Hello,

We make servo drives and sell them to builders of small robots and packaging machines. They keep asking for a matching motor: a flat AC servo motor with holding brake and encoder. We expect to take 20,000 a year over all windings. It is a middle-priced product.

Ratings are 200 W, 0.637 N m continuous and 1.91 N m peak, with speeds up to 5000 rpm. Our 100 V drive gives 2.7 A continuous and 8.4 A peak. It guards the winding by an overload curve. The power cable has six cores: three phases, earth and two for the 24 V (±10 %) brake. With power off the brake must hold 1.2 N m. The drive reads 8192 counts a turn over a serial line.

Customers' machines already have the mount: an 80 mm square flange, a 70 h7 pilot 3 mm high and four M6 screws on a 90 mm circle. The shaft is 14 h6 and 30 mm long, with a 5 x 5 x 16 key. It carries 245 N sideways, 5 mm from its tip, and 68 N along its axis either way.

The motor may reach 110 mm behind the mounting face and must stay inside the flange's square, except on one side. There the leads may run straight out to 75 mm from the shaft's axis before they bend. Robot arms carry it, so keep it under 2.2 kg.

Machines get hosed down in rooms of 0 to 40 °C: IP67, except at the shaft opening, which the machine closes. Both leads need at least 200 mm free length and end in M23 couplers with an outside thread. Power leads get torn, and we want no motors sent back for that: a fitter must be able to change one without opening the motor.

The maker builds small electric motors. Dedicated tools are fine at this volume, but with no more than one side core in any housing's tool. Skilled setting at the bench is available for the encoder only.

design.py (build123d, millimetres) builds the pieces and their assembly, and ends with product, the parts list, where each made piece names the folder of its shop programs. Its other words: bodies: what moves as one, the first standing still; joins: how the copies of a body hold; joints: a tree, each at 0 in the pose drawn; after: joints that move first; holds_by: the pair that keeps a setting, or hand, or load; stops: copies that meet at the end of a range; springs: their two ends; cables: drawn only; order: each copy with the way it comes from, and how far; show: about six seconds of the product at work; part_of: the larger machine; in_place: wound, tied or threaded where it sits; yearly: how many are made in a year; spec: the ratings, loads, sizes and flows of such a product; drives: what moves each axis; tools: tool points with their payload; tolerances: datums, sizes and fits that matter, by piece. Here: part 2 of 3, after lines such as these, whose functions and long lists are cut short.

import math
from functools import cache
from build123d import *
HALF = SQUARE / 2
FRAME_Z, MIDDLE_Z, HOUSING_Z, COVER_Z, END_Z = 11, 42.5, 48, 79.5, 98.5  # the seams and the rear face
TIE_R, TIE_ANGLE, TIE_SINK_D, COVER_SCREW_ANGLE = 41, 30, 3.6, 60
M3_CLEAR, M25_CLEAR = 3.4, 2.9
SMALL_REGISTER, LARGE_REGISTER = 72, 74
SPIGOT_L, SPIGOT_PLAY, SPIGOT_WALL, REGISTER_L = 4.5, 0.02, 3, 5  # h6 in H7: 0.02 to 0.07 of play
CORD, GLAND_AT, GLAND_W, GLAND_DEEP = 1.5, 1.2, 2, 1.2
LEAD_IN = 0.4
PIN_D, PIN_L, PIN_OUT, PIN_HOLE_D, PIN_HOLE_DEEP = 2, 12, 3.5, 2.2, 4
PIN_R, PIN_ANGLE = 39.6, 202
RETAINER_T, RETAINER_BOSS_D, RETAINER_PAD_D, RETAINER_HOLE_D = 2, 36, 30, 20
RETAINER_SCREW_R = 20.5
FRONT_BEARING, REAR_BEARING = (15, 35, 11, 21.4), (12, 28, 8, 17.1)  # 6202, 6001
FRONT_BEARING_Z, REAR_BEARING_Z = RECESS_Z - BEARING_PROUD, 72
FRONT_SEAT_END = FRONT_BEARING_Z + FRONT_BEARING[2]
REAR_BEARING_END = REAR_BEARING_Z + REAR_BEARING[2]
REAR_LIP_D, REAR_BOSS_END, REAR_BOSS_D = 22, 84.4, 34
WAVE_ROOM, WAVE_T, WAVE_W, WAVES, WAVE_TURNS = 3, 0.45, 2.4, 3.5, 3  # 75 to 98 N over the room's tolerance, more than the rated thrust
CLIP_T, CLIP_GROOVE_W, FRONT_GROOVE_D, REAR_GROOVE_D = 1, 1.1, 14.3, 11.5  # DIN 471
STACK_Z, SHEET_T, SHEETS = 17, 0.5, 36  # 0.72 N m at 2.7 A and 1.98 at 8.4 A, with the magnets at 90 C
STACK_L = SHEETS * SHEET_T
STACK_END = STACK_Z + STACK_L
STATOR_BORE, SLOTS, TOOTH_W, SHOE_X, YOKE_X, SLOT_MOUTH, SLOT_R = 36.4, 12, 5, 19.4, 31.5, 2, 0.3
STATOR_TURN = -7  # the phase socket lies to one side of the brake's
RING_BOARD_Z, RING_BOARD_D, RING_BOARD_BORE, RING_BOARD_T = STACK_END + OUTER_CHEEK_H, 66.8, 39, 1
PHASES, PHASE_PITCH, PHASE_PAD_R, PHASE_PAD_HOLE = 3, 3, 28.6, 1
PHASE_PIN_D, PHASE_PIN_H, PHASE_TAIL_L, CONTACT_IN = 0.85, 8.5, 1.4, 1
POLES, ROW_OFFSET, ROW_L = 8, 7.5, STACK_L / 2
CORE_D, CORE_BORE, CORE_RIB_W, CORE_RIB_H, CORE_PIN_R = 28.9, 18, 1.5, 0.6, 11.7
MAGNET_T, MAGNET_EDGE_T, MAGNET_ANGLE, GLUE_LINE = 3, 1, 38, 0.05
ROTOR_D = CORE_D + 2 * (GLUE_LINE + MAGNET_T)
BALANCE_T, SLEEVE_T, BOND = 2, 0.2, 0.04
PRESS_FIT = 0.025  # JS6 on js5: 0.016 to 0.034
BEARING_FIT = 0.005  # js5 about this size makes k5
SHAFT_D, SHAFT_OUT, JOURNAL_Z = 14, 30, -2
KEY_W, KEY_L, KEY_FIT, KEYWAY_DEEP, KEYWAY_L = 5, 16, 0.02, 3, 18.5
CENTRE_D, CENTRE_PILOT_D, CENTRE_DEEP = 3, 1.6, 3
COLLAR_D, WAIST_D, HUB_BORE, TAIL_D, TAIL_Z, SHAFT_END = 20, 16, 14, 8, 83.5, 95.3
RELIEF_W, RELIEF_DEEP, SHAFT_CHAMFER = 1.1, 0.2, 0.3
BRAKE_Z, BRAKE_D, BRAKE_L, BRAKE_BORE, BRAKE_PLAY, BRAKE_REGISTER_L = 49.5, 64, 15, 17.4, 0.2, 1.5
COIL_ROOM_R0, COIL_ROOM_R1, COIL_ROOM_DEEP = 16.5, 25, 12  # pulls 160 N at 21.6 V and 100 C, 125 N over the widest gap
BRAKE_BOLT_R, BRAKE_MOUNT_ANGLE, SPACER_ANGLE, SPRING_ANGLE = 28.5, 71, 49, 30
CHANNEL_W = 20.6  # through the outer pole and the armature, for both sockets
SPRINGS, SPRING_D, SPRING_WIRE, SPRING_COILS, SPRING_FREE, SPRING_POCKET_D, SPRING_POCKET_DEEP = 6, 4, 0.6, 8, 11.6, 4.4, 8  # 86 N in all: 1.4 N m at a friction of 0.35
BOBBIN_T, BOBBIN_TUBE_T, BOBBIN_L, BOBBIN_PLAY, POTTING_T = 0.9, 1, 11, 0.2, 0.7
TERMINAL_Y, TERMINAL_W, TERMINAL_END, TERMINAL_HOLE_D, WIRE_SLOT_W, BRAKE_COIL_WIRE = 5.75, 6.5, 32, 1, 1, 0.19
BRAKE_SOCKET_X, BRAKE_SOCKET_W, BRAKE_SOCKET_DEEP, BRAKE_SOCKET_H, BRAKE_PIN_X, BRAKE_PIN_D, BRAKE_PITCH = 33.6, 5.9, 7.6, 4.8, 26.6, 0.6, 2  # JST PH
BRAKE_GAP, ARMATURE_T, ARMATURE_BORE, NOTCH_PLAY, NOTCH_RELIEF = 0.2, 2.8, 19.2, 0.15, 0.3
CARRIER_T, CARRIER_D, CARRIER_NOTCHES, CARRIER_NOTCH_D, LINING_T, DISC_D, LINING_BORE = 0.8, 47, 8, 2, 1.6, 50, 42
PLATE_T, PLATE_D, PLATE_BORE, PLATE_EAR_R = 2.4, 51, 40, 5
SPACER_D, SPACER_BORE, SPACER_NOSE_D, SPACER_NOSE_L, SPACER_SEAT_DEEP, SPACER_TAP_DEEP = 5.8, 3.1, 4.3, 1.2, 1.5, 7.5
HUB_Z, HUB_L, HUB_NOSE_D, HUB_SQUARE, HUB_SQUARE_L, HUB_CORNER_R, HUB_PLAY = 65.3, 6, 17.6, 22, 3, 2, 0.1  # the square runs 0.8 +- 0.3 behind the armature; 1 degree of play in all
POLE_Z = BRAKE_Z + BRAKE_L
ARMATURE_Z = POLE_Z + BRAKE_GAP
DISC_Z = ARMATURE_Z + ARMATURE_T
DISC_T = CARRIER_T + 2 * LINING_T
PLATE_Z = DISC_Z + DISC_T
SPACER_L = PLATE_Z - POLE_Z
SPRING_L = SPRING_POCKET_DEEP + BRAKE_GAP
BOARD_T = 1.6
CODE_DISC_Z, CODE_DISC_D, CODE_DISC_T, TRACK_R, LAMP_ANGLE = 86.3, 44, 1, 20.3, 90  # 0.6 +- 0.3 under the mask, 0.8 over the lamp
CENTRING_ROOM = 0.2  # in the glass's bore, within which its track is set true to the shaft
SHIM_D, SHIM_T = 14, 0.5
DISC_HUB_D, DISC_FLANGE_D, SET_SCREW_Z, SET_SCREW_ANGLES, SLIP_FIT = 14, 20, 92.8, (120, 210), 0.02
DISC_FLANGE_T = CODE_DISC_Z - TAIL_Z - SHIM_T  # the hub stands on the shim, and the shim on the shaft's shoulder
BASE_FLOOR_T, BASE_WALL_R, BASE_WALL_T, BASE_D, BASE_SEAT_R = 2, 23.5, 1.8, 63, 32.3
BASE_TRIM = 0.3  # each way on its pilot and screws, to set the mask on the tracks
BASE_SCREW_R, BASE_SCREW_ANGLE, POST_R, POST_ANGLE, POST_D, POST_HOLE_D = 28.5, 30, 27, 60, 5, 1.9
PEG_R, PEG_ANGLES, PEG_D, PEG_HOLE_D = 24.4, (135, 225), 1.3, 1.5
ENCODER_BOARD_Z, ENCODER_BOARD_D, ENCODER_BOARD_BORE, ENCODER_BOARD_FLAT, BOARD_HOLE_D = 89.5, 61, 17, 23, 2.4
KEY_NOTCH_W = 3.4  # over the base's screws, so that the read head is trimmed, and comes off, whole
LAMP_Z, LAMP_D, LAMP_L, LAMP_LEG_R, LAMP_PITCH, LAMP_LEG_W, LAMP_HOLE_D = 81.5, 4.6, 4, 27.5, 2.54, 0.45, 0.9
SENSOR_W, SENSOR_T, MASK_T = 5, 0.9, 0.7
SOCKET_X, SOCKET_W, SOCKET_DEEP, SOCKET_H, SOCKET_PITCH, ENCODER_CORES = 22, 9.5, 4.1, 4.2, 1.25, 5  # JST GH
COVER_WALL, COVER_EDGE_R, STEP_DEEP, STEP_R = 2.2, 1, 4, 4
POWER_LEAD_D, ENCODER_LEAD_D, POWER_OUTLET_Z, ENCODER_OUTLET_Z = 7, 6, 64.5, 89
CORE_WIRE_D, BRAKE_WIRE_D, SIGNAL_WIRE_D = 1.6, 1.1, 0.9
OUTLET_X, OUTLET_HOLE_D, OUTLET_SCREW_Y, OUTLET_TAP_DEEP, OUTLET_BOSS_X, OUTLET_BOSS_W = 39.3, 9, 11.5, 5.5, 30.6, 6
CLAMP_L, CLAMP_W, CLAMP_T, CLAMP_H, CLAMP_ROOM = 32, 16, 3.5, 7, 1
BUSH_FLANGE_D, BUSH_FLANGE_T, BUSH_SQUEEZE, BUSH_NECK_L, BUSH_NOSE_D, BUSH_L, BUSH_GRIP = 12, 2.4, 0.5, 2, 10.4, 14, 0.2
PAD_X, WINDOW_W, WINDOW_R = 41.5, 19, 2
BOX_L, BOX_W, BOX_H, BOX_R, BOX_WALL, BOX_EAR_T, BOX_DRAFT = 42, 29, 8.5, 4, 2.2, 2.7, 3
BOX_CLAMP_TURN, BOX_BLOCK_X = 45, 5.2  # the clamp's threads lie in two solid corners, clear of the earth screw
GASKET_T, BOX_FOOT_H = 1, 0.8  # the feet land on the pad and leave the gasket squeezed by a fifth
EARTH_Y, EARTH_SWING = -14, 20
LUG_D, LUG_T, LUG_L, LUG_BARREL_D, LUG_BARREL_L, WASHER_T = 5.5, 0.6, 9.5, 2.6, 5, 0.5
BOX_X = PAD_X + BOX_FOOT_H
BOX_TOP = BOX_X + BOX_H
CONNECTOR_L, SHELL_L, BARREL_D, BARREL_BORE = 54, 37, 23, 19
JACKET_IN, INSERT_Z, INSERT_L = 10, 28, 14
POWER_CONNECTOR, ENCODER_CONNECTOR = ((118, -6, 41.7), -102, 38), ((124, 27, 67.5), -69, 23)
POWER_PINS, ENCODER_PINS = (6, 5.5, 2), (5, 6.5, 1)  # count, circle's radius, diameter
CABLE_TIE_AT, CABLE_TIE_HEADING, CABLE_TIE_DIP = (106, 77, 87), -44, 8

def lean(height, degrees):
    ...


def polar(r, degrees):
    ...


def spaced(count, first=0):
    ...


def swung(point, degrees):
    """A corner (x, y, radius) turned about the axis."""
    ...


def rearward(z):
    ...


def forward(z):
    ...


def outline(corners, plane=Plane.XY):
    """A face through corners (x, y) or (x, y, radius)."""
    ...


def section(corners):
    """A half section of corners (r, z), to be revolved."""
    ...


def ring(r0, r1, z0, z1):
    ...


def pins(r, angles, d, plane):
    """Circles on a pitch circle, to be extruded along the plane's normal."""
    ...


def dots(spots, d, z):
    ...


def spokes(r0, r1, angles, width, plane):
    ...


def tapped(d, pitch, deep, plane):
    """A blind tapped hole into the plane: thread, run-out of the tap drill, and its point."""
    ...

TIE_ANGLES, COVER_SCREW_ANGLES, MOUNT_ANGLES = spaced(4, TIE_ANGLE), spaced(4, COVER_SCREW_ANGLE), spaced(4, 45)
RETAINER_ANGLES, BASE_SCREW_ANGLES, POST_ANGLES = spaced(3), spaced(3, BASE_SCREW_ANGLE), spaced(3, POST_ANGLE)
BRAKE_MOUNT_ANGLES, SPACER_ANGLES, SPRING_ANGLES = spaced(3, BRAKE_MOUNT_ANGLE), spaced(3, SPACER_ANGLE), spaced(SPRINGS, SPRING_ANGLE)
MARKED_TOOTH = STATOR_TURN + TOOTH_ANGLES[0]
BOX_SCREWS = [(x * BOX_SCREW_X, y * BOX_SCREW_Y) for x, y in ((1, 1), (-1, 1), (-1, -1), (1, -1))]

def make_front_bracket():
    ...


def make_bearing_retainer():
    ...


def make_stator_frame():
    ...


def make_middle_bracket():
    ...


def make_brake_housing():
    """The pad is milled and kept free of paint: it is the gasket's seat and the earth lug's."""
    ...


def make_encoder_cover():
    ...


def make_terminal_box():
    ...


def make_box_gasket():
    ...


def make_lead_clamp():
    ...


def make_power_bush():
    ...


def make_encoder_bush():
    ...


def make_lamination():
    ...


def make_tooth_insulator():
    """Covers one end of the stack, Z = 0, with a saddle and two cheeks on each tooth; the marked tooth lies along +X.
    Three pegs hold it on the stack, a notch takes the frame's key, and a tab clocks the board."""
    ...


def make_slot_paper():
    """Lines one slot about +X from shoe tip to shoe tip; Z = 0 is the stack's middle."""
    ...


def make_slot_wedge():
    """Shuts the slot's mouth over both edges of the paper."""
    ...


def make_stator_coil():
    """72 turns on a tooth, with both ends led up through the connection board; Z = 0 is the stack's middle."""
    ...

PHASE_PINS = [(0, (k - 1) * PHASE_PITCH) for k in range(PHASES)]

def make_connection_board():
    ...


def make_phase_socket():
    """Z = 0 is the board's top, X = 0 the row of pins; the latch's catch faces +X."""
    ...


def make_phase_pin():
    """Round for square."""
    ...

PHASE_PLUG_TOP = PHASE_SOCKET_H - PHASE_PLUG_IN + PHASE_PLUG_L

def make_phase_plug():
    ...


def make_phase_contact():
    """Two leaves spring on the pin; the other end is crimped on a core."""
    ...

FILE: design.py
# ---------------------------------------------------------------- rotor

# The shaft's steps from the tip to the rear: diameter, from, to, ground
SHAFT_STEPS = [(SHAFT_D, -SHAFT_OUT, JOURNAL_Z, True), (FRONT_BEARING[0] + BEARING_FIT, JOURNAL_Z, FRONT_SEAT_END, True),
               (COLLAR_D, FRONT_SEAT_END, STACK_Z - BALANCE_T, False), (CORE_BORE + PRESS_FIT, STACK_Z - BALANCE_T, STACK_END + BALANCE_T + 1, True),
               (WAIST_D, STACK_END + BALANCE_T + 1, HUB_Z, False), (HUB_BORE + PRESS_FIT, HUB_Z, REAR_BEARING_Z, True),
               (REAR_BEARING[0] + BEARING_FIT, REAR_BEARING_Z, TAIL_Z, True), (TAIL_D - SLIP_FIT, TAIL_Z, SHAFT_END, True)]
# Circlip grooves, and a relief for the wheel at each ground shoulder: diameter, from, width
SHAFT_GROOVES = [(FRONT_GROOVE_D, FRONT_BEARING_Z - CLIP_GROOVE_W, CLIP_GROOVE_W), (REAR_GROOVE_D, REAR_BEARING_END, CLIP_GROOVE_W),
                 *[(round(d, 1) - 2 * RELIEF_DEEP, z0 if z0 > FRONT_SEAT_END else z1 - RELIEF_W, RELIEF_W) for d, z0, z1, ground in SHAFT_STEPS if ground]]


def shaft_corners(stock=0.0):
    """The outline (r, z) with a chamfer on each step; stock stands on the ground ones."""
    corners, c = [], SHAFT_CHAMFER
    for d, z0, z1, ground in SHAFT_STEPS:
        more = stock * ground
        corners += [(d / 2 - c, z0), (d / 2 + more, z0 + c + more)] if z0 <= FRONT_SEAT_END else [(d / 2 + more, z0)]
        corners += [(d / 2 + more, z1 - c - more), (d / 2 - c, z1)] if z1 > FRONT_SEAT_END else [(d / 2 + more, z1)]
    return corners


def make_shaft():
    cone, pilot = (CENTRE_D - CENTRE_PILOT_D) / 2 / math.tan(math.radians(30)), CENTRE_PILOT_D / 2
    with BuildPart() as p:
        revolve(section([(0, -SHAFT_OUT), *shaft_corners(), (0, SHAFT_END)]), Axis.Z)
        for d, z, width in SHAFT_GROOVES:
            revolve(ring(d / 2, COLLAR_D, z, z + width), Axis.Z, mode=Mode.SUBTRACT)
        for z, way in ((-SHAFT_OUT, 1), (SHAFT_END, -1)):
            centre = [(0, 0), (CENTRE_D / 2, 0), (pilot, cone), (pilot, CENTRE_DEEP), (0, CENTRE_DEEP + lean(pilot, 31))]
            revolve(section([(r, z + way * h) for r, h in centre]), Axis.Z, mode=Mode.SUBTRACT)
        with BuildSketch(Plane.YZ.offset(SHAFT_D / 2 - KEYWAY_DEEP)):
            with Locations((0, -SHAFT_OUT)):
                SlotOverall(2 * KEYWAY_L, KEY_W - KEY_FIT, rotation=90)
        extrude(amount=KEYWAY_DEEP, mode=Mode.SUBTRACT)
    return p.part


def make_key():
    with BuildPart() as p:
        with BuildSketch(Plane.YZ):
            SlotOverall(KEY_L, KEY_W, rotation=90)
        extrude(amount=KEY_W)
        chamfer(p.faces().sort_by(Axis.X)[-1].edges(), 0.3)
    return p.part


def make_rotor_core(bore=CORE_BORE):
    """Carries one row of magnets between its ribs. Its pin holes lie half the rows' offset beside a pole, and the second core is turned over."""
    with BuildPart() as p:
        with BuildSketch():
            Circle(CORE_D / 2)
            with PolarLocations(CORE_D / 2, POLES, 180 / POLES):
                RectangleRounded(2 * CORE_RIB_H, CORE_RIB_W, 0.3)
            Circle(bore / 2, mode=Mode.SUBTRACT)
            with PolarLocations(CORE_PIN_R, 2, ROW_OFFSET / 2):
                Circle(PIN_D / 2, mode=Mode.SUBTRACT)
        extrude(amount=ROW_L)
    return p.part


def make_magnet():
    """Crowned, about +X."""
    r, half = CORE_D / 2 + GLUE_LINE, MAGNET_ANGLE / 2
    with BuildPart() as p:
        with BuildSketch():
            with BuildLine():
                inner = ThreePointArc(polar(r, -half), (r, 0), polar(r, half))
                crown = ThreePointArc(polar(r + MAGNET_EDGE_T, -half), (r + MAGNET_T, 0), polar(r + MAGNET_EDGE_T, half))
                Line(inner @ 0, crown @ 0)
                Line(inner @ 1, crown @ 1)
            make_face()
        extrude(amount=ROW_L)
    return p.part


def make_tube(bore, d, length):
    with BuildPart() as p:
        revolve(ring(bore / 2, d / 2, 0, length), Axis.Z)
    return p.part


def make_balance_ring():
    return make_tube(CORE_BORE, ROTOR_D, BALANCE_T)


def make_magnet_sleeve():
    """Wound wet on the finished rotor, so that it takes whatever size the glued magnets have."""
    return make_tube(ROTOR_D + BOND, ROTOR_D + 2 * SLEEVE_T, STACK_L + 2 * BALANCE_T)


# ---------------------------------------------------------------- brake

def channel():
    """What the way for the two sockets takes out of a disc of the brake."""
    with BuildSketch() as s:
        Rectangle(BRAKE_D, CHANNEL_W, align=(Align.MIN, Align.CENTER))
        Circle(COIL_ROOM_R1, mode=Mode.SUBTRACT)
    return s.sketch


def on_rim(sketch, d):
    """The corners that cuts leave on a disc's rim."""
    return [v for v in sketch.vertices() if abs(math.hypot(v.X, v.Y) - d / 2) < 0.01 and abs(v.Y) > 0.01]


def sinter_magnet_body(length=BRAKE_L):
    with BuildPart() as p:
        with BuildSketch() as s:
            Circle(BRAKE_D / 2)
            add(channel(), mode=Mode.SUBTRACT)
            fillet(on_rim(s, BRAKE_D), 1)
            Circle(BRAKE_BORE / 2, mode=Mode.SUBTRACT)
        extrude(amount=length)
        revolve(ring(COIL_ROOM_R0, COIL_ROOM_R1, BRAKE_L - COIL_ROOM_DEEP, length), Axis.Z, mode=Mode.SUBTRACT)
        extrude(pins(BRAKE_BOLT_R, BRAKE_MOUNT_ANGLES, M3_CLEAR, Plane.XY), length, mode=Mode.SUBTRACT)
    return p.part


def make_magnet_body():
    with BuildPart() as p:
        add(sinter_magnet_body())
        for angles, deep in ((SPRING_ANGLES, SPRING_POCKET_DEEP), (SPACER_ANGLES, SPACER_SEAT_DEEP)):
            extrude(pins(BRAKE_BOLT_R, angles, SPRING_POCKET_D, forward(BRAKE_L)), deep, mode=Mode.SUBTRACT)
        for a in SPACER_ANGLES:
            add(tapped(3, 0.5, SPACER_TAP_DEEP, Plane((*polar(BRAKE_BOLT_R, a), BRAKE_L))), mode=Mode.SUBTRACT)
    return p.part


BOBBIN_R0, BOBBIN_R1, CHEEK_TAPER = COIL_ROOM_R0 + BOBBIN_PLAY, COIL_ROOM_R1 - 2 * BOBBIN_PLAY, 0.15
WINDING = [(BOBBIN_R0 + BOBBIN_TUBE_T, BOBBIN_T + CHEEK_TAPER), (BOBBIN_R1, BOBBIN_T), (BOBBIN_R1, BOBBIN_L - BOBBIN_T), (BOBBIN_R0 + BOBBIN_TUBE_T, BOBBIN_L - BOBBIN_T - CHEEK_TAPER)]
BRAKE_PINS = [(BRAKE_PIN_X, TERMINAL_Y + side * BRAKE_PITCH / 2) for side in (1, -1)]
PIN_PROUD = 0.4


def terminal_face(end, z):
    return outline([(BOBBIN_R1 - 3, TERMINAL_Y - TERMINAL_W / 2), (end, TERMINAL_Y - TERMINAL_W / 2, 1), (end, TERMINAL_Y + TERMINAL_W / 2, 1), (BOBBIN_R1 - 3, TERMINAL_Y + TERMINAL_W / 2)], rearward(z))


def make_bobbin():
    """The rear cheek has a slot for the wire's ends, and a lug for their socket that reaches out into the magnet body's channel."""
    cheek = BOBBIN_L - BOBBIN_T
    with BuildPart() as p:
        revolve(section([(BOBBIN_R0 + 0.05, 0), (BOBBIN_R1, 0), (BOBBIN_R1, BOBBIN_L), (BOBBIN_R0 + 0.05, BOBBIN_L), (BOBBIN_R0, BOBBIN_L / 2)]), Axis.Z)
        revolve(section(WINDING), Axis.Z, mode=Mode.SUBTRACT)
        extrude(terminal_face(TERMINAL_END, cheek), BOBBIN_T)
        extrude(dots(BRAKE_PINS, TERMINAL_HOLE_D, cheek), BOBBIN_T, mode=Mode.SUBTRACT)
        extrude(spokes(WINDING[0][0] + 0.3, BOBBIN_R1 + 1, [0], WIRE_SLOT_W, forward(BOBBIN_L)), 2 * BOBBIN_T, mode=Mode.SUBTRACT)
    return p.part


COIL_TAILS = [[(x, 0), (x, y), (pin_x, y)] for x, (pin_x, y) in zip((WINDING[0][0] + 0.6, BOBBIN_R1 - 0.8), BRAKE_PINS)]


def coil_tails():
    """The first and the last turn, led over the rear cheek and wrapped round the socket's pins."""
    with BuildSketch(rearward(BOBBIN_L)) as s:
        for (x, y0), (_, y), (end, _) in COIL_TAILS:
            with Locations((x, (y0 + y) / 2)):
                SlotCenterToCenter(y - y0, BRAKE_COIL_WIRE, rotation=90)
            with Locations(((x + end) / 2, y)):
                Rectangle(end - x, BRAKE_COIL_WIRE)
        with Locations(*BRAKE_PINS):
            Circle(BRAKE_PIN_D / 2 + BRAKE_COIL_WIRE)
    return s.sketch


def make_brake_coil():
    with BuildPart() as p:
        revolve(section(WINDING), Axis.Z)
        extrude(dots([tail[0] for tail in COIL_TAILS], BRAKE_COIL_WIRE, BOBBIN_L), -2 * BOBBIN_T)
        extrude(coil_tails(), BRAKE_COIL_WIRE)
        extrude(dots(BRAKE_PINS, BRAKE_PIN_D, BOBBIN_L), BRAKE_COIL_WIRE, mode=Mode.SUBTRACT)
    return p.part


def make_potting():
    """Poured against a dam in the channel; it covers the wire's ends and their joints."""
    top = BOBBIN_L + POTTING_T
    with BuildPart() as p:
        revolve(section([(BOBBIN_R1, 0), (COIL_ROOM_R1, 0), (COIL_ROOM_R1, top), (COIL_ROOM_R0, top), (COIL_ROOM_R0, BOBBIN_L), (BOBBIN_R1, BOBBIN_L)]), Axis.Z)
        extrude(terminal_face(TERMINAL_END, BOBBIN_L - BOBBIN_T), BOBBIN_T, mode=Mode.SUBTRACT)
        extrude(terminal_face(BRAKE_PIN_X + 2, BOBBIN_L), POTTING_T)
        extrude(coil_tails(), PIN_PROUD, mode=Mode.SUBTRACT)
    return p.part


def make_brake_spring():
    """The room that its coils take as fitted."""
    return make_tube(SPRING_D - 2 * SPRING_WIRE, SPRING_D, SPRING_L)


NOTCH_ANGLES, NOTCH_W = SPACER_ANGLES + BRAKE_MOUNT_ANGLES, SPACER_D + NOTCH_PLAY


def armature_face():
    """Three notches slide on the spacers, three like them clear the mounting screws, so that either face may lie on the poles."""
    with BuildSketch() as s:
        Circle(BRAKE_D / 2)
        add(channel(), mode=Mode.SUBTRACT)
        with Locations(*[Rot(0, 0, a) * Pos(BRAKE_BOLT_R - NOTCH_RELIEF + 5, 0) for a in NOTCH_ANGLES]):
            SlotCenterToCenter(10, NOTCH_W, mode=Mode.SUBTRACT)
        fillet(on_rim(s, BRAKE_D), 1.5)
    return s.sketch


def make_armature():
    with BuildPart() as p:
        extrude(armature_face(), ARMATURE_T)
        Hole(ARMATURE_BORE / 2)
    return p.part


def fixed_plate_face():
    with BuildSketch() as s:
        Circle(PLATE_D / 2)
        with PolarLocations(BRAKE_BOLT_R - 5, 3, SPACER_ANGLE):
            SlotCenterToCenter(10, 2 * PLATE_EAR_R)
        fillet(on_rim(s, PLATE_D), 2)
    return s.sketch


def make_fixed_plate():
    with BuildPart() as p:
        extrude(fixed_plate_face(), PLATE_T)
        Hole(PLATE_BORE / 2)
        with PolarLocations(BRAKE_BOLT_R, 3, SPACER_ANGLE):
            Hole(M3_CLEAR / 2)
    return p.part


SPACER = [(SPACER_NOSE_D / 2 - 0.2, -SPACER_NOSE_L), (SPACER_NOSE_D / 2, 0.3 - SPACER_NOSE_L), (SPACER_NOSE_D / 2, 0), (SPACER_D / 2, 0), (SPACER_D / 2, SPACER_L)]


def make_spacer():
    """Z = 0 is the shoulder that stands on the pole; the nose locates it."""
    with BuildPart() as p:
        revolve(section([(SPACER_BORE / 2, -SPACER_NOSE_L), *SPACER, (SPACER_BORE / 2, SPACER_L)]), Axis.Z)
    return p.part


def carrier_face():
    """The notches in its rim key the lining."""
    with BuildSketch() as s:
        Circle(CARRIER_D / 2)
        with PolarLocations(CARRIER_D / 2, CARRIER_NOTCHES, 180 / CARRIER_NOTCHES):
            Circle(CARRIER_NOTCH_D / 2, mode=Mode.SUBTRACT)
        RectangleRounded(HUB_SQUARE, HUB_SQUARE, HUB_CORNER_R, mode=Mode.SUBTRACT)
    return s.sketch


def make_disc_carrier():
    with BuildPart() as p:
        extrude(carrier_face(), CARRIER_T)
    return p.part


def make_lining(stock=0.0):
    """Moulded round the carrier's rim; Z = 0 is the face on the armature."""
    with BuildPart() as p:
        revolve(ring(LINING_BORE / 2, DISC_D / 2, -stock, DISC_T + stock), Axis.Z)
        extrude(Pos(0, 0, LINING_T) * carrier_face(), CARRIER_T, mode=Mode.SUBTRACT)
    return p.part


def make_brake_hub(bore=HUB_BORE):
    """The square drives the disc, and leads into it; the round nose lengthens the press fit and runs inside the armature."""
    side, land, lead_in = HUB_SQUARE - HUB_PLAY, 0.15, 0.3
    with BuildPart() as p:
        with BuildSketch():
            RectangleRounded(side, side, HUB_CORNER_R)
        extrude(amount=HUB_SQUARE_L - lead_in)
        with BuildSketch(rearward(HUB_SQUARE_L - lead_in)):
            RectangleRounded(side - 2 * land, side - 2 * land, HUB_CORNER_R - land)
        extrude(amount=lead_in, taper=45)
        with BuildSketch():
            Circle(HUB_NOSE_D / 2)
        extrude(amount=HUB_L)
        Hole(bore / 2)
    return p.part


# ---------------------------------------------------------------- encoder

BASE_H = ENCODER_BOARD_Z - COVER_Z


def make_encoder_base():
    """A floor round the bearing boss, a dust wall round the disc, and posts and pegs for the board."""
    bore, r0, r1 = REAR_BOSS_D / 2 + BASE_TRIM, BASE_WALL_R, BASE_WALL_R + BASE_WALL_T
    with BuildPart() as p:
        revolve(section([(bore + 0.3, 0), (BASE_D / 2, 0), (BASE_D / 2 - 0.05, BASE_FLOOR_T), (r1 + 0.1, BASE_FLOOR_T, 0.4), (r1, BASE_H), (r0, BASE_H),
                         (r0 - 0.1, BASE_FLOOR_T, 0.4), (bore, BASE_FLOOR_T), (bore, 0.3)]), Axis.Z)
        extrude(pins(POST_R, POST_ANGLES, POST_D + 0.2, rearward(1)), BASE_H - 1, taper=0.7)
        extrude(pins(POST_R, POST_ANGLES, POST_HOLE_D, forward(BASE_H)), BASE_H - BASE_FLOOR_T, taper=0.5, mode=Mode.SUBTRACT)
        extrude(pins(PEG_R, PEG_ANGLES, PEG_D, rearward(BASE_H)), BOARD_T, taper=1)
        extrude(pins(BASE_SCREW_R, BASE_SCREW_ANGLES, 2.5 + 2 * BASE_TRIM, Plane.XY), BASE_FLOOR_T + 1, mode=Mode.SUBTRACT)
        # A cradle for the lamp, and a doorway for its legs
        extrude(pins(TRACK_R, [LAMP_ANGLE], LAMP_D + 1.8, rearward(BASE_FLOOR_T)), 2, taper=1)
        extrude(pins(TRACK_R, [LAMP_ANGLE], LAMP_D + 0.1, rearward(BASE_FLOOR_T)), 2, mode=Mode.SUBTRACT)
        doorway = [(-LAMP_PITCH / 2 - 0.6, BASE_FLOOR_T), (LAMP_PITCH / 2 + 0.6, BASE_FLOOR_T), (LAMP_PITCH / 2 + 0.8, BASE_H), (-LAMP_PITCH / 2 - 0.8, BASE_H)]
        extrude(outline(doorway, Plane.YZ.rotated((0, 0, LAMP_ANGLE))), r1 + 2, mode=Mode.SUBTRACT)
    return p.part


DISC_HUB_L = SHAFT_END - CODE_DISC_Z
DISC_HUB = [(DISC_HUB_D / 2 - 0.3, DISC_HUB_L), (DISC_HUB_D / 2, DISC_HUB_L - 0.3), (DISC_HUB_D / 2, 0), (DISC_FLANGE_D / 2, 0), (DISC_FLANGE_D / 2, -DISC_FLANGE_T)]
DISC_HUB_MOUTH = [(TAIL_D / 2 + 0.3, -DISC_FLANGE_T), (TAIL_D / 2, 0.3 - DISC_FLANGE_T)]


def make_disc_hub():
    """Z = 0 is the face that the code disc is bonded to."""
    with BuildPart() as p:
        revolve(section([(TAIL_D / 2, DISC_HUB_L), *DISC_HUB, *DISC_HUB_MOUTH]), Axis.Z)
        for a in SET_SCREW_ANGLES:
            with Locations(Plane((*polar(DISC_HUB_D / 2, a), SET_SCREW_Z - CODE_DISC_Z), z_dir=(*polar(1, a), 0))):
                Hole(3 / 2, DISC_HUB_D / 2 - 2)
    return p.part


def make_code_disc():
    return make_tube(DISC_HUB_D + CENTRING_ROOM, CODE_DISC_D, CODE_DISC_T)


def make_encoder_board():
    with BuildPart() as p:
        revolve(ring(ENCODER_BOARD_BORE / 2, ENCODER_BOARD_D / 2, 0, BOARD_T), Axis.Z)
        split(bisect_by=Plane.YZ.offset(ENCODER_BOARD_FLAT), keep=Keep.BOTTOM)
        for r, angles, d in ((POST_R, POST_ANGLES, BOARD_HOLE_D), (PEG_R, PEG_ANGLES, PEG_HOLE_D)):
            extrude(pins(r, angles, d, Plane.XY), BOARD_T, mode=Mode.SUBTRACT)
        with BuildSketch():
            with PolarLocations(BASE_SCREW_R + 2, 3, BASE_SCREW_ANGLE):
                SlotCenterToCenter(4, KEY_NOTCH_W)
        extrude(amount=BOARD_T, mode=Mode.SUBTRACT)
        with Locations(*[swung((LAMP_LEG_R, side * LAMP_PITCH / 2), LAMP_ANGLE) for side in (1, -1)]):
            Hole(LAMP_HOLE_D / 2)
    return p.part


def make_lamp():
    """A lensed can whose two legs are formed outward along +X and up into the board."""
    w, reach = LAMP_LEG_W, LAMP_LEG_R - TRACK_R
    top = ENCODER_BOARD_Z + BOARD_T + 0.5 - LAMP_Z
    leg = [(0, 0), (reach + w / 2, 0, 1 + w), (reach + w / 2, top), (reach - w / 2, top), (reach - w / 2, w, 1), (0, w)]
    with BuildPart() as p:
        revolve(section([(0, 0), (LAMP_D / 2, 0), (LAMP_D / 2, LAMP_L, 1.6), (0, LAMP_L)]), Axis.Z)
        for side in (1, -1):
            extrude(outline(leg, Plane.XZ.offset(side * LAMP_PITCH / 2)), w / 2, both=True)
    return p.part


def make_chip(thickness):
    with BuildPart() as p:
        Box(SENSOR_W, SENSOR_W, thickness, align=(Align.CENTER, Align.CENTER, Align.MAX))
    return p.part


PLUG_H, PLUG_IN, PLUG_L, PLUG_FLOOR = 2.8, 3, 5.5, 0.6


def make_socket(width, deep, height):
    """Its mouth lies on X = 0 and faces +X; an off-centre floor keys the plug."""
    with BuildPart() as p:
        Box(deep, width, height, align=(Align.MAX, Align.CENTER, Align.MIN))
        with Locations((0, 0, PLUG_FLOOR)):
            Box(PLUG_IN, width - 2 - PRESS_FIT, PLUG_H, align=(Align.MAX, Align.CENTER, Align.MIN), mode=Mode.SUBTRACT)
    return p.part


def make_brake_socket():
    """Hangs under the bobbin's lug, through which its two pins reach the wire's ends."""
    with BuildPart() as p:
        add(make_socket(BRAKE_SOCKET_W, BRAKE_SOCKET_DEEP, BRAKE_SOCKET_H))
        extrude(dots([(x - BRAKE_SOCKET_X, y - TERMINAL_Y) for x, y in BRAKE_PINS], BRAKE_PIN_D, 0), -BOBBIN_T - PIN_PROUD)
    return p.part


def make_plug(socket_w):
    with BuildPart() as p:
        with Locations((-PLUG_IN, 0, PLUG_FLOOR)):
            Box(PLUG_L, socket_w - 2, PLUG_H, align=(Align.MIN, Align.CENTER, Align.MIN))
        with Locations((0.5, 0, PLUG_FLOOR + PLUG_H)):
            Box(PLUG_L - PLUG_IN - 0.5, 0.4 * socket_w, 0.8, align=(Align.MIN, Align.CENTER, Align.MIN))
    return p.part


# ---------------------------------------------------------------- connectors and standard parts

def make_connector_shell(lead_d):
    with BuildPart() as p:
        revolve(section([(lead_d / 2, 0), (12.4, 0, 3), (12.6, 19.5), (12.2, 19.5), (12.2, 20.5), (13, 20.5), (13, 25), (13.3, 25), (13.3, SHELL_L, 0.5),
                         (BARREL_BORE / 2 + 1, SHELL_L), (BARREL_BORE / 2 + 1, INSERT_Z - 4), (8, INSERT_Z - 4), (8, JACKET_IN), (lead_d / 2, JACKET_IN)]), Axis.Z)
        for z0, z1, flats in ((0, 9, 22.5), (25, SHELL_L, 24.5)):
            with BuildSketch(rearward(z0)):
                Circle(16)
                RegularPolygon(flats / 2, 6, major_radius=False, mode=Mode.SUBTRACT)
            extrude(amount=z1 - z0, mode=Mode.SUBTRACT)
    return p.part


def make_connector_barrel():
    r, z = BARREL_D / 2, SHELL_L
    with BuildPart() as p:
        revolve(section([(BARREL_BORE / 2, INSERT_Z - 4), (BARREL_BORE / 2 + 1, INSERT_Z - 4), (BARREL_BORE / 2 + 1, z), (r - 0.2, z), (r - 0.2, z + 1.2), (r - 0.7, z + 1.5),
                         (r - 0.2, z + 2.2), (r - 0.2, z + 3.6), (r - 1, z + 4), (r - 1, z + 5.2), (r, z + 6), (r, CONNECTOR_L - 2), (r - 0.6, CONNECTOR_L - 1.4),
                         (r - 0.6, CONNECTOR_L - 0.3), (r - 0.9, CONNECTOR_L), (BARREL_BORE / 2, CONNECTOR_L)]), Axis.Z)
    return p.part


def make_connector_insert(count, r, d):
    with BuildPart() as p:
        revolve(ring(0, BARREL_BORE / 2, INSERT_Z, INSERT_Z + INSERT_L), Axis.Z)
        extrude(pins(r, spaced(count), d, rearward(INSERT_Z)), INSERT_L, mode=Mode.SUBTRACT)
    return p.part


def make_contact(d):
    with BuildPart() as p:
        revolve(section([(0, INSERT_Z), (d / 2, INSERT_Z), (d / 2, CONNECTOR_L - 3, 0.4 * d), (0, CONNECTOR_L - 3)]), Axis.Z)
    return p.part


LEADS_APART = (POWER_LEAD_D + ENCODER_LEAD_D) / 2


def make_cable_tie():
    """Round both leads, which run along Z; the power lead is at the origin."""
    band, width = 0.8, 3
    with BuildPart() as p:
        for grown, mode in ((band, Mode.ADD), (0, Mode.SUBTRACT)):
            with BuildSketch():
                with Locations((0, -(LEADS_APART + (ENCODER_LEAD_D - POWER_LEAD_D) / 2) / 2)):
                    SlotOverall(POWER_LEAD_D + ENCODER_LEAD_D + 2 * grown, POWER_LEAD_D + 2 * grown, rotation=90)
            extrude(amount=width / 2, both=True, mode=mode)
        with BuildSketch():
            with Locations((0, POWER_LEAD_D / 2 + 2.1)):
                RectangleRounded(4.5, 4, 0.8)
        extrude(amount=2.4, both=True)
    return p.part


def make_earth_lug():
    """A ring terminal with its barrel along -Y."""
    with BuildPart() as p:
        with BuildSketch():
            Circle(LUG_D / 2)
            Rectangle(LUG_BARREL_D - 0.6, LUG_L - LUG_BARREL_L + 1, align=(Align.CENTER, Align.MAX))
            Circle(3.2 / 2, mode=Mode.SUBTRACT)
        extrude(amount=LUG_T)
        with BuildSketch(Plane.XZ.offset(LUG_L - LUG_BARREL_L)):
            with Locations((0, LUG_BARREL_D / 2 + 0.1)):
                Circle(LUG_BARREL_D / 2)
                Circle(CORE_WIRE_D / 2, mode=Mode.SUBTRACT)
        extrude(amount=LUG_BARREL_L)
    return p.part


def make_spring_pin():
    """ISO 8752, as pressed in, with its slit shut."""
    r, c = (PIN_D + PRESS_FIT) / 2, 0.15
    with BuildPart() as p:
        revolve(section([(r - 0.4, 0), (r - c, 0), (r, 2 * c), (r, PIN_L - 2 * c), (r - c, PIN_L), (r - 0.4, PIN_L)]), Axis.Z)
    return p.part


def make_screw(d, length, head, socket=None):
    """head: its outline (r, z) from the bearing face up; socket: across flats and depth, or a cross recess without."""
    c, top = 0.12 * d, head[-1][1]
    with BuildPart() as p:
        revolve(section([(0, -length), (d / 2 - c, -length), (d / 2, c - length), (d / 2, 0), *head, (0, top)]), Axis.Z)
        with BuildSketch(forward(top)):
            if socket:
                RegularPolygon(socket[0] / 2, 6, major_radius=False)
            else:
                Rectangle(0.9 * d, 0.2 * d)
                Rectangle(0.2 * d, 0.9 * d)
        extrude(amount=socket[1] if socket else 0.6 * top, mode=Mode.SUBTRACT)
    return p.part


def make_cap_screw(length):  # ISO 4762 M3
    return make_screw(3, length, [(2.75, 0), (2.75, 2.7), (2.5, 3)], (2.5, 1.65))


def make_button_screw(d, length):  # ISO 7380
    r, h, key = {2.5: (2.35, 1.4, 1.5), 3: (2.85, 1.65, 2)}[d]
    return make_screw(d, length, [(r, 0), (r, 0.2 * h), (0.68 * r, h, 1.2), (0.5 * r, h)], (key, 0.6 * h))


def make_pan_screw(d, length, r, h):  # ISO 7045, and the screw for plastics
    return make_screw(d, length, [(r, 0), (r, h, 0.5 * h), (0.3 * r, h)])


def make_set_screw():  # ISO 4026 M3x3
    with BuildPart() as p:
        revolve(section([(0, 0), (1.5, 0), (1.5, -2.64), (1.14, -3), (0, -3)]), Axis.Z)
        with BuildSketch():
            RegularPolygon(1.5 / 2, 6, major_radius=False)
        extrude(amount=-1.2, mode=Mode.SUBTRACT)
    return p.part


def make_inner_ring(bore, outside, width, shoulder):
    with BuildPart() as p:
        revolve(ring(bore / 2, shoulder / 2, 0, width), Axis.Z)
        with Locations((0, 0, width / 2)):
            Torus((bore + outside) / 4, 0.15 * (outside - bore) + 0.02, mode=Mode.SUBTRACT)
    return p.part


def make_outer_ring(bore, outside, width, shoulder):
    """The balls, their cage and both seals are one body with it."""
    r0, r1, c = shoulder / 2 + 0.28, outside / 2, 0.3
    with BuildPart() as p:
        revolve(section([(r0, 0), (r1 - c, 0), (r1, c), (r1, width - c), (r1 - c, width), (r0, width)]), Axis.Z)
        with Locations((0, 0, width / 2)):
            Torus((bore + outside) / 4, 0.15 * (outside - bore))
    return p.part


def make_circlip(groove_d, back, lug):
    """DIN 471, as it sits in its groove."""
    r = groove_d / 2
    with BuildPart() as p:
        with BuildSketch():
            with Locations((-0.25 * back, 0)):
                Circle(r + 0.75 * back)
            with Locations(*[polar(r + lug / 2 - 0.1, side * 18) for side in (1, -1)]):
                Circle(lug / 2 + 0.05)
                Circle(1.7 / 2, mode=Mode.SUBTRACT)
            Circle(r, mode=Mode.SUBTRACT)
            Rectangle(r + 2 * lug, 1.2, align=(Align.MIN, Align.CENTER), mode=Mode.SUBTRACT)
        extrude(amount=CLIP_T)
    return p.part


def make_wave_washer():
    """One strip, coiled crest to crest, as pressed into its room and 0.1 into each face. It clings in the bearing's seat."""
    r, halves, steps = REAR_BEARING[1] / 2 - 0.05, round(2 * WAVES), 6
    layer = (WAVE_ROOM + 0.2) / WAVE_TURNS
    crests = [k // halves * layer + k % 2 * (layer - WAVE_T - 0.02) - 0.1 for k in range(halves * WAVE_TURNS)]
    heights = [z0 + (z1 - z0) * (1 - math.cos(math.pi * k / steps)) / 2 for z0, z1 in zip(crests, crests[1:]) for k in range(steps)] + crests[-1:]
    with BuildPart() as p:
        loft([Rot(0, 0, k * 360 / halves / steps) * ring(r - WAVE_W, r, z, z + WAVE_T) for k, z in enumerate(heights)])
    return p.part

def make_o_ring(register_d):
    with BuildPart() as p:
        Torus((register_d - CORD) / 2, CORD / 2)
    return p.part


# ---------------------------------------------------------------- places in the product

MOTOR = Location(Plane((0, 0, HALF), x_dir=(0, 1, 0), z_dir=(1, 0, 0)))
FLIP = Rot(180, 0, 0)
RADIAL = Location(Plane.YZ)
GLAND_MID = GLAND_AT + GLAND_W / 2
BOARD_TOP = ENCODER_BOARD_Z + BOARD_T
OUTLETS = ((POWER_OUTLET_Z, BOX_TOP), (ENCODER_OUTLET_Z, OUTLET_X))


def at(z, r=0, angle=0):
    return MOTOR * Rot(0, 0, angle) * Pos(r, 0, z)


def point(z, r=0, angle=0):
    return tuple(at(z, r, angle).position)


def way(along=0, out=0, round_=0, angle=0):
    """A direction: along the axis, outward and round it at that angle."""
    return tuple(Vector(along, *swung((out, round_), angle)).normalized())


def heading(azimuth, dip):
    return (*polar(math.cos(math.radians(dip)), azimuth), -math.sin(math.radians(dip)))


def lying(entry, azimuth, dip):
    return Location(Plane(entry, x_dir=(*polar(1, azimuth + 90), 0), z_dir=heading(azimuth, dip)))


PAD = at(POWER_OUTLET_Z, PAD_X) * RADIAL
CLAMPS = [at(z, x) * RADIAL * Rot(0, 0, turn) for (z, x), turn in zip(OUTLETS, (BOX_CLAMP_TURN, 0))]
LUG = PAD * Pos(EARTH_Y, 0) * Rot(0, 0, 90 + EARTH_SWING)
PHASE_SOCKET = at(RING_BOARD_Z + RING_BOARD_T, PHASE_PAD_R, STATOR_TURN)
BRAKE_SOCKET = at(POLE_Z - COIL_ROOM_DEEP + BOBBIN_L - BOBBIN_T, BRAKE_SOCKET_X) * Pos(0, TERMINAL_Y) * FLIP

if __name__ == "__main__":
    lamination, insulator, coil = make_lamination(), make_tooth_insulator(), make_stator_coil()
    paper, wedge, pin, phase_pin, phase_contact = make_slot_paper(), make_slot_wedge(), make_spring_pin(), make_phase_pin(), make_phase_contact()
    core, magnet, balance_ring = make_rotor_core(), make_magnet(), make_balance_ring()
    spring, spacer, clamp, o_ring = make_brake_spring(), make_spacer(), make_lead_clamp(), make_o_ring(LARGE_REGISTER)
    tie_screw, cover_screw, brake_screw, clamp_screw = (make_cap_screw(length) for length in (75, 20, 20, 8))
    small_screw, plate_screw, board_screw, set_screw = make_button_screw(2.5, 6), make_button_screw(3, 16), make_pan_screw(2.2, 6.5, 2.1, 1.83), make_set_screw()
    power_contact, encoder_contact, barrel = make_contact(POWER_PINS[2]), make_contact(ENCODER_PINS[2]), make_connector_barrel()
    power, encoder = lying(*POWER_CONNECTOR), lying(*ENCODER_CONNECTOR)
    assembly = Compound(children=[
        at(0) * make_front_bracket(),  # Front bracket-1
        at(FRONT_BEARING_Z) * make_bearing_retainer(),  # Bearing retainer-1
        at(FRAME_Z) * make_stator_frame(),  # Stator frame-1
        at(MIDDLE_Z) * make_middle_bracket(),  # Middle bracket-1
        at(HOUSING_Z) * make_brake_housing(),  # Brake housing-1
        at(COVER_Z) * make_encoder_cover(),  # Encoder cover-1
        *[at(z) * o_ring for z in (FRAME_Z - GLAND_MID, MIDDLE_Z - GLAND_MID, HOUSING_Z + GLAND_MID)],  # Housing O-ring
        at(COVER_Z + GLAND_MID) * make_o_ring(SMALL_REGISTER),  # Cover O-ring-1
        *[at(FRONT_BEARING_Z - RETAINER_T, RETAINER_SCREW_R, a) * FLIP * small_screw for a in RETAINER_ANGLES],  # Retainer screw, thread lock
        *[at(COVER_Z, TIE_R, a) * tie_screw for a in TIE_ANGLES],  # Tie screw
        *[at(END_Z - STEP_DEEP, TIE_R, a) * cover_screw for a in COVER_SCREW_ANGLES],  # Cover screw
        *[at(z, PIN_R, PIN_ANGLE) * pin for z in (FRAME_Z + PIN_OUT - PIN_L, (MIDDLE_Z + HOUSING_Z - PIN_L) / 2)],  # Seam pin
        *[at(STACK_Z + k * SHEET_T, 0, STATOR_TURN) * lamination for k in range(SHEETS)],  # Stator lamination
        *[place * insulator for place in (at(STACK_Z, 0, MARKED_TOOTH) * FLIP, at(STACK_END, 0, MARKED_TOOTH))],  # Tooth insulator
        *[at(STACK_Z + STACK_L / 2, 0, a) * paper for a in spaced(SLOTS, STATOR_TURN)],  # Slot paper
        *[at(STACK_Z + STACK_L / 2, 0, a) * coil for a in spaced(SLOTS, MARKED_TOOTH)],  # Stator coil
        *[at(STACK_Z + STACK_L / 2, 0, a) * wedge for a in spaced(SLOTS, STATOR_TURN)],  # Slot wedge
        at(RING_BOARD_Z, 0, STATOR_TURN) * make_connection_board(),  # Connection board-1
        PHASE_SOCKET * make_phase_socket(),  # Phase socket-1
        *[PHASE_SOCKET * Pos(*spot) * phase_pin for spot in PHASE_PINS],  # Phase socket contact
        PHASE_SOCKET * make_phase_plug(),  # Phase plug-1
        *[PHASE_SOCKET * Pos(*spot) * phase_contact for spot in PHASE_PINS],  # Phase plug contact
        at(0) * make_shaft(),  # Shaft-1
        at(KEYWAY_L - SHAFT_OUT - KEY_L / 2, SHAFT_D / 2 - KEYWAY_DEEP) * make_key(),  # Key-1
        *[place * core for place in (at(STACK_Z), at(STACK_END, 0, ROW_OFFSET) * FLIP)],  # Rotor core
        *[at(STACK_Z + ROW_L - PIN_L / 2, CORE_PIN_R, a) * pin for a in spaced(2, ROW_OFFSET / 2)],  # Core pin
        *[at(STACK_Z + row * ROW_L, 0, a) * magnet for row in (0, 1) for a in spaced(POLES, row * ROW_OFFSET)],  # Rotor magnet
        *[at(z) * balance_ring for z in (STACK_Z - BALANCE_T, STACK_END)],  # Balance ring
        at(STACK_Z - BALANCE_T) * make_magnet_sleeve(),  # Rotor sleeve-1
        at(FRONT_BEARING_Z) * make_inner_ring(*FRONT_BEARING),  # Front bearing inner ring-1
        at(FRONT_BEARING_Z) * make_outer_ring(*FRONT_BEARING),  # Front bearing outer ring-1
        at(FRONT_BEARING_Z - CLIP_T) * make_circlip(FRONT_GROOVE_D, 2.2, 3.6),  # Front circlip-1
        at(REAR_BEARING_Z) * make_inner_ring(*REAR_BEARING),  # Rear bearing inner ring-1
        at(REAR_BEARING_Z) * make_outer_ring(*REAR_BEARING),  # Rear bearing outer ring-1
        at(REAR_BEARING_END) * make_circlip(REAR_GROOVE_D, 1.8, 3.3),  # Rear circlip-1
        at(REAR_BEARING_END) * make_wave_washer(),  # Wave washer-1
        at(BRAKE_Z) * make_magnet_body(),  # Brake magnet body-1
        at(POLE_Z - COIL_ROOM_DEEP) * make_bobbin(),  # Brake bobbin-1
        at(POLE_Z - COIL_ROOM_DEEP) * make_brake_coil(),  # Brake coil-1
        at(POLE_Z - COIL_ROOM_DEEP) * make_potting(),  # Coil potting-1
        BRAKE_SOCKET * make_brake_socket(),  # Brake socket-1
        BRAKE_SOCKET * make_plug(BRAKE_SOCKET_W),  # Brake plug-1
        *[at(POLE_Z, BRAKE_BOLT_R, a) * brake_screw for a in BRAKE_MOUNT_ANGLES],  # Brake screw, thread lock
        *[at(ARMATURE_Z - SPRING_L, BRAKE_BOLT_R, a) * spring for a in SPRING_ANGLES],  # Brake spring
        at(ARMATURE_Z) * make_armature(),  # Brake armature-1
        at(HUB_Z + HUB_L) * FLIP * make_brake_hub(),  # Brake hub-1
        at(DISC_Z + LINING_T) * make_disc_carrier(),  # Brake disc-1
        at(DISC_Z) * make_lining(),  # Brake lining-1
        *[at(POLE_Z, BRAKE_BOLT_R, a) * spacer for a in SPACER_ANGLES],  # Brake spacer
        at(PLATE_Z) * make_fixed_plate(),  # Brake plate-1
        *[at(PLATE_Z + PLATE_T, BRAKE_BOLT_R, a) * plate_screw for a in SPACER_ANGLES],  # Plate screw, thread lock
        LUG * make_earth_lug(),  # Earth lug-1
        LUG * Pos(0, 0, LUG_T) * make_tube(3.2, 7, WASHER_T),  # Earth washer-1
        LUG * Pos(0, 0, LUG_T + WASHER_T) * make_pan_screw(3, 6, 2.8, 2.4),  # Earth screw-1
        at(COVER_Z) * make_encoder_base(),  # Encoder base-1
        *[at(COVER_Z + BASE_FLOOR_T, BASE_SCREW_R, a) * small_screw for a in BASE_SCREW_ANGLES],  # Base screw, thread lock
        at(LAMP_Z, TRACK_R, LAMP_ANGLE) * make_lamp(),  # Encoder LED-1
        at(TAIL_Z) * make_tube(TAIL_D, SHIM_D, SHIM_T),  # Hub shim-1
        at(CODE_DISC_Z) * make_disc_hub(),  # Disc hub-1
        at(CODE_DISC_Z) * make_code_disc(),  # Encoder disc-1
        *[at(SET_SCREW_Z, (TAIL_D - SLIP_FIT) / 2 + 3, a) * RADIAL * set_screw for a in SET_SCREW_ANGLES],  # Hub set screw, thread lock
        at(ENCODER_BOARD_Z) * make_encoder_board(),  # Encoder board-1
        at(ENCODER_BOARD_Z, TRACK_R, LAMP_ANGLE) * make_chip(SENSOR_T),  # Encoder sensor-1
        at(ENCODER_BOARD_Z - SENSOR_T, TRACK_R, LAMP_ANGLE) * make_chip(MASK_T),  # Encoder mask-1
        at(BOARD_TOP, SOCKET_X) * make_socket(SOCKET_W, SOCKET_DEEP, SOCKET_H),  # Board socket-1
        at(BOARD_TOP, SOCKET_X) * make_plug(SOCKET_W),  # Board plug-1
        *[at(BOARD_TOP, POST_R, a) * board_screw for a in POST_ANGLES],  # Board screw
        PAD * make_box_gasket(),  # Box gasket-1
        at(POWER_OUTLET_Z, BOX_X) * RADIAL * make_terminal_box(),  # Terminal box-1
        *[PAD * Pos(x, y, BOX_FOOT_H + BOX_EAR_T) * clamp_screw for x, y in BOX_SCREWS],  # Box screw, thread lock
        at(POWER_OUTLET_Z, BOX_TOP) * RADIAL * make_power_bush(),  # Power lead bush-1
        at(ENCODER_OUTLET_Z, OUTLET_X) * RADIAL * make_encoder_bush(),  # Encoder lead bush-1
        *[place * clamp for place in CLAMPS],  # Lead clamp
        *[place * Pos(side * OUTLET_SCREW_Y, 0, CLAMP_T) * clamp_screw for place in CLAMPS for side in (1, -1)],  # Clamp screw, thread lock
        power * make_connector_shell(POWER_LEAD_D),  # Power connector shell-1
        power * barrel,  # Power connector barrel-1
        power * make_connector_insert(*POWER_PINS),  # Power connector insert-1
        *[power * Pos(polar(POWER_PINS[1], a)) * power_contact for a in spaced(POWER_PINS[0])],  # Power connector contact
        encoder * make_connector_shell(ENCODER_LEAD_D),  # Encoder connector shell-1
        encoder * barrel,  # Encoder connector barrel-1
        encoder * make_connector_insert(*ENCODER_PINS),  # Encoder connector insert-1
        *[encoder * Pos(polar(ENCODER_PINS[1], a)) * encoder_contact for a in spaced(ENCODER_PINS[0])],  # Encoder connector contact
        lying(CABLE_TIE_AT, CABLE_TIE_HEADING, CABLE_TIE_DIP) * make_cable_tie(),  # Cable tie-1
    ])


# ---------------------------------------------------------------- product
def copies(name, count, first=1):
    return [f"{name}-{k}" for k in range(first, first + count)]


def made(folder, material, finish, **more):
    return {"folder": folder, "material": material, "finish": finish, **more}


def bought(name, material, finish, **more):
    return {"bought": name, "material": material, "finish": finish, **more}


def lead(d, finish, *through):
    return {"d": d, "finish": finish, "through": [["stator", *step] for step in through]}


def into(connector, depth):
    entry, azimuth, dip = connector
    return tuple(Vector(entry) + Vector(heading(azimuth, dip)) * depth), heading(azimuth, dip)


def flowing(*points):
    """Each inner point with the mean of the directions from its forerunner and to its follower."""
    return [(b, tuple(((Vector(b) - Vector(a)).normalized() + (Vector(c) - Vector(b)).normalized()).normalized())) for a, b, c in zip(points, points[1:], points[2:])]


def on(place, *spot):
    return tuple((place * Pos(*spot)).position)


def from_jacket(outlet, y, dz):
    """Where a core leaves its lead's jacket, inside the bush."""
    z, x = outlet
    return on(at(z), x - BUSH_NECK_L, y, dz), way(out=-1)


def through_bush(outlet):
    z, x = outlet
    return [(point(z, x + out), OUT) for out in (-BUSH_NECK_L, BUSH_L)]


def phase_core(k, finish):
    y, bend = PHASE_PINS[k][1], 3.3 * CORE_WIRE_D
    return lead(CORE_WIRE_D, finish, from_jacket(OUTLETS[0], *((-1.9, 0.2), (-0.9, -1.5), (0, 0))[k]),
                (on(PHASE_SOCKET, bend, y, PHASE_PLUG_TOP + bend), way(out=-1, angle=STATOR_TURN)), *[(on(PHASE_SOCKET, 0, y, PHASE_PLUG_TOP - z), FRONT) for z in (0, CONTACT_IN)])


def earth_core():
    barrel = [(on(LUG, 0, -y, LUG_BARREL_D / 2 + 0.1), way(-math.sin(math.radians(EARTH_SWING)), 0, -math.cos(math.radians(EARTH_SWING)))) for y in (LUG_L, LUG_L - LUG_BARREL_L)]
    return lead(CORE_WIRE_D, "green plastic", from_jacket(OUTLETS[0], 1.2, 1.9), *barrel)


def brake_core(side, finish):
    return lead(BRAKE_WIRE_D, finish, from_jacket(OUTLETS[0], 1.5 + 0.5 * side, 0.7 * side - 0.9),
                (on(BRAKE_SOCKET, PLUG_L - PLUG_IN, -side * BRAKE_PITCH / 2, PLUG_FLOOR + PLUG_H / 2), way(out=-1)))


def encoder_core(k, finish):
    """Once round under the cover's roof: with this service loop the cover lies beside the motor while the plug is worked."""
    n = k - (ENCODER_CORES - 1) / 2
    wide, high = 0.5 * n, 0.42 * (-1) ** k
    loop = [(point(LOOP_Z + high, LOOP_R + wide, a), way(0, 0, 1, a)) for a in range(45, 316, 45)]
    return lead(SIGNAL_WIRE_D, finish, from_jacket(OUTLETS[1], wide, high), (point(BOARD_TOP + 1 + high, LOOP_R + 3 + wide, 13 + n), way(0.45, -0.45, 0.75, 13)), *loop,
                (on(at(BOARD_TOP + 2.3 + high), LOOP_R + 2.8 + 0.8 * n, -6), way(0, 0, 1)), (on(at(BOARD_TOP, SOCKET_X), PLUG_L - PLUG_IN, n * SOCKET_PITCH, PLUG_FLOOR + PLUG_H / 2), way(out=-1)))


def fanned(connector, contacts, lead_d, cores):
    """The cores (diameter, colour) from the jacket's end to their contacts, inside a connector."""
    place, along = lying(*connector), heading(*connector[1:])
    return [lead(d, f"{colour} plastic", *[(tuple((place * Pos(*polar(r, a), z)).position), along) for r, z in ((lead_d / 4, JACKET_IN), (contacts[1], INSERT_Z))])
            for a, (d, colour) in zip(spaced(contacts[0]), cores)]


PHASE_COLOURS, SIGNAL_COLOURS = ("red", "blue", "white"), ("green", "white", "blue", "black", "red")  # U W V; shield, the data pair, 0 V, 5 V
A380, PAINT, DC01 = "aluminium A380", "#1c1c1e paint", "steel DC01"
POWER_UNIT, ENCODER_UNIT = "M23 power coupler, 6 pins, 630 V 28 A, IP67", "M23 signal coupler, 17 ways with 5 pins, IP67"
PHASE_UNIT = "Molex Micro-Fit 3.0 header 43650-0315, 3 ways, 600 V 8.5 A"
M23 = [{"male": True, "d": BARREL_D, "pitch": 1, "from": [0, 0, SHELL_L + 6], "to": [0, 0, CONNECTOR_L - 2]}]
LOOP_R, LOOP_Z = 26, 94.6
PLUG_LIFT = 10  # out of its socket, to where the phase plug passes the window
AXIS, REAR, FRONT, OUT = (1, 0, 0), (1, 0, 0), (-1, 0, 0), (0, 1, 0)
LAMINATIONS, INSULATORS, COILS = copies("Stator lamination", SHEETS), copies("Tooth insulator", 2), copies("Stator coil", SLOTS)
PAPERS, WEDGES = copies("Slot paper", SLOTS), copies("Slot wedge", SLOTS)
SOCKET_CONTACTS, PLUG_CONTACTS = copies("Phase socket contact", PHASES), copies("Phase plug contact", PHASES)
MAGNETS = copies("Rotor magnet", 2 * POLES)
POWER_PARTS = ["Power connector shell-1", "Power connector barrel-1", "Power connector insert-1", *copies("Power connector contact", POWER_PINS[0])]
ENCODER_PARTS = ["Encoder connector shell-1", "Encoder connector barrel-1", "Encoder connector insert-1", *copies("Encoder connector contact", ENCODER_PINS[0])]
UNDER_TIE = tuple((lying(CABLE_TIE_AT, CABLE_TIE_HEADING, CABLE_TIE_DIP) * Pos(0, -LEADS_APART)).position)
SEAM_R, SEAM_BAND = 38.3, 0.03
RADIAL_LOAD, THRUST_LOAD, SHAFT_LOAD_AT, TOP_RPM = 245, 68, point(5 - SHAFT_OUT), 5000


def fit(d, z, size, position=0.03):
    return {"at": [d / 2, 0, z], "size": size, "position": position, "ra": 0.8}


def level(r, z, band, angle=0):
    return {"at": [*polar(r, angle), z], "place": band}


def spigot_fit(d, z, way):
    """Both lands of a spigot, and the floor of its O-ring's groove."""
    lands = (GLAND_AT / 2, SPIGOT_L - 2 * LEAD_IN)
    return [*[fit(d - SPIGOT_PLAY, z + way * h, "h6") for h in lands], fit(d - 2 * GLAND_DEEP, z + way * GLAND_MID, "h9", 0.05)]


def seated(d, z):
    """A housing's datums: its front seam, and the register or spigot on it."""
    return {"general": "ISO 2768-mK", "datums": [[SEAM_R, 0, 0], [d / 2, 0, z]]}


def put(names, side, travel, **more):
    return {"put": [names] if isinstance(names, str) else names, "from": side, "travel": travel, **more}


product = {
    "name": "AC servo motor, 200 W, with holding brake and encoder",
    "yearly": 20000,
    "part_of": "robot or machine axis",
    "pieces": {
        "Front bracket": made("front_bracket", A380, PAINT),
        "Bearing retainer": made("bearing_retainer", A380, PAINT),
        "Stator frame": made("stator_frame", A380, PAINT),
        "Middle bracket": made("middle_bracket", A380, PAINT),
        "Brake housing": made("brake_housing", A380, PAINT),
        "Encoder cover": made("encoder_cover", A380, PAINT),
        "Terminal box": made("terminal_box", A380, PAINT),
        "Box gasket": made("box_gasket", "rubber NBR", "black rubber"),
        "Lead clamp": made("lead_clamp", A380, PAINT),
        "Power lead bush": made("power_bush", "rubber NBR", "black rubber"),
        "Encoder lead bush": made("encoder_bush", "rubber NBR", "black rubber"),
        "Stator lamination": made("lamination", "electrical steel M400-50A", "steel"),
        "Tooth insulator": made("tooth_insulator", "PBT-GF30 V0", "#e6dcc0 plastic"),
        "Connection board": made("connection_board", "FR4", "green"),
        "Shaft": made("shaft", "steel C45", "steel"),
        "Rotor core": made("rotor_core", "sintered steel", "steel"),  # soft magnetic iron
        "Balance ring": made("balance_ring", "brass C260", "brass"),
        "Brake magnet body": made("magnet_body", "sintered steel", "zinc steel"),  # soft magnetic iron
        "Brake bobbin": made("bobbin", "PBT-GF30 V0", "#e6dcc0 plastic"),
        "Brake spring": made("brake_spring", "spring steel", "steel"),
        "Brake armature": made("armature", DC01, "blackened steel"),
        "Brake hub": made("brake_hub", "sintered steel", "blackened steel"),
        "Brake disc": made("disc_carrier", "stainless steel 304", "stainless steel"),
        "Brake lining": made("lining", "bakelite", "#5a4632 plastic"),  # a filled phenolic friction compound, static friction 0.35 at least on ground steel
        "Brake spacer": made("spacer", "free-cutting steel 11SMnPb30", "blackened steel"),
        "Brake plate": made("fixed_plate", DC01, "blackened steel"),
        "Encoder base": made("encoder_base", "PPS-GF40", "black plastic"),
        "Disc hub": made("disc_hub", "aluminium 6061-T6", "aluminium"),
        "Encoder board": made("encoder_board", "FR4", "green"),
        "Stator coil": bought("enamelled copper wire 0.6 mm, class F, 72 turns, 0.29 ohm", "copper", "copper", grams=12),  # only the wire is bought: it is wound on the tooth and impregnated
        "Slot paper": bought("aramid slot paper 0.25, class H", "aramid paper", "#efe6cf plastic", grams=0.2),  # both come on reels, and the inserting machine cuts and folds them
        "Slot wedge": bought("aramid slot wedge strip 0.4, class H", "aramid paper", "#d9c9a0 plastic", grams=0.05),
        "Brake coil": bought("enamelled copper wire 0.19 mm, 1300 turns, 105 ohm, 24 V 5.5 W, for a holding brake of 1.4 N m", "copper", "copper", grams=44),  # only the wire is bought: it is wound on the bobbin
        "Coil potting": bought("epoxy potting resin", "epoxy", "#30281e plastic", grams=2),
        "Rotor magnet": bought("NdFeB N42SH arc magnet, crowned, 10 x 9 x 3, nickel plated", "neodymium", "nickel", grams=1.65),
        "Rotor sleeve": bought("glass roving with epoxy, wound as a band 0.2 thick", "glass fibre", "#c8c090 plastic", grams=0.8),
        "Key": bought("parallel key DIN 6885 A 5x5x16", "steel", "steel", grams=3),
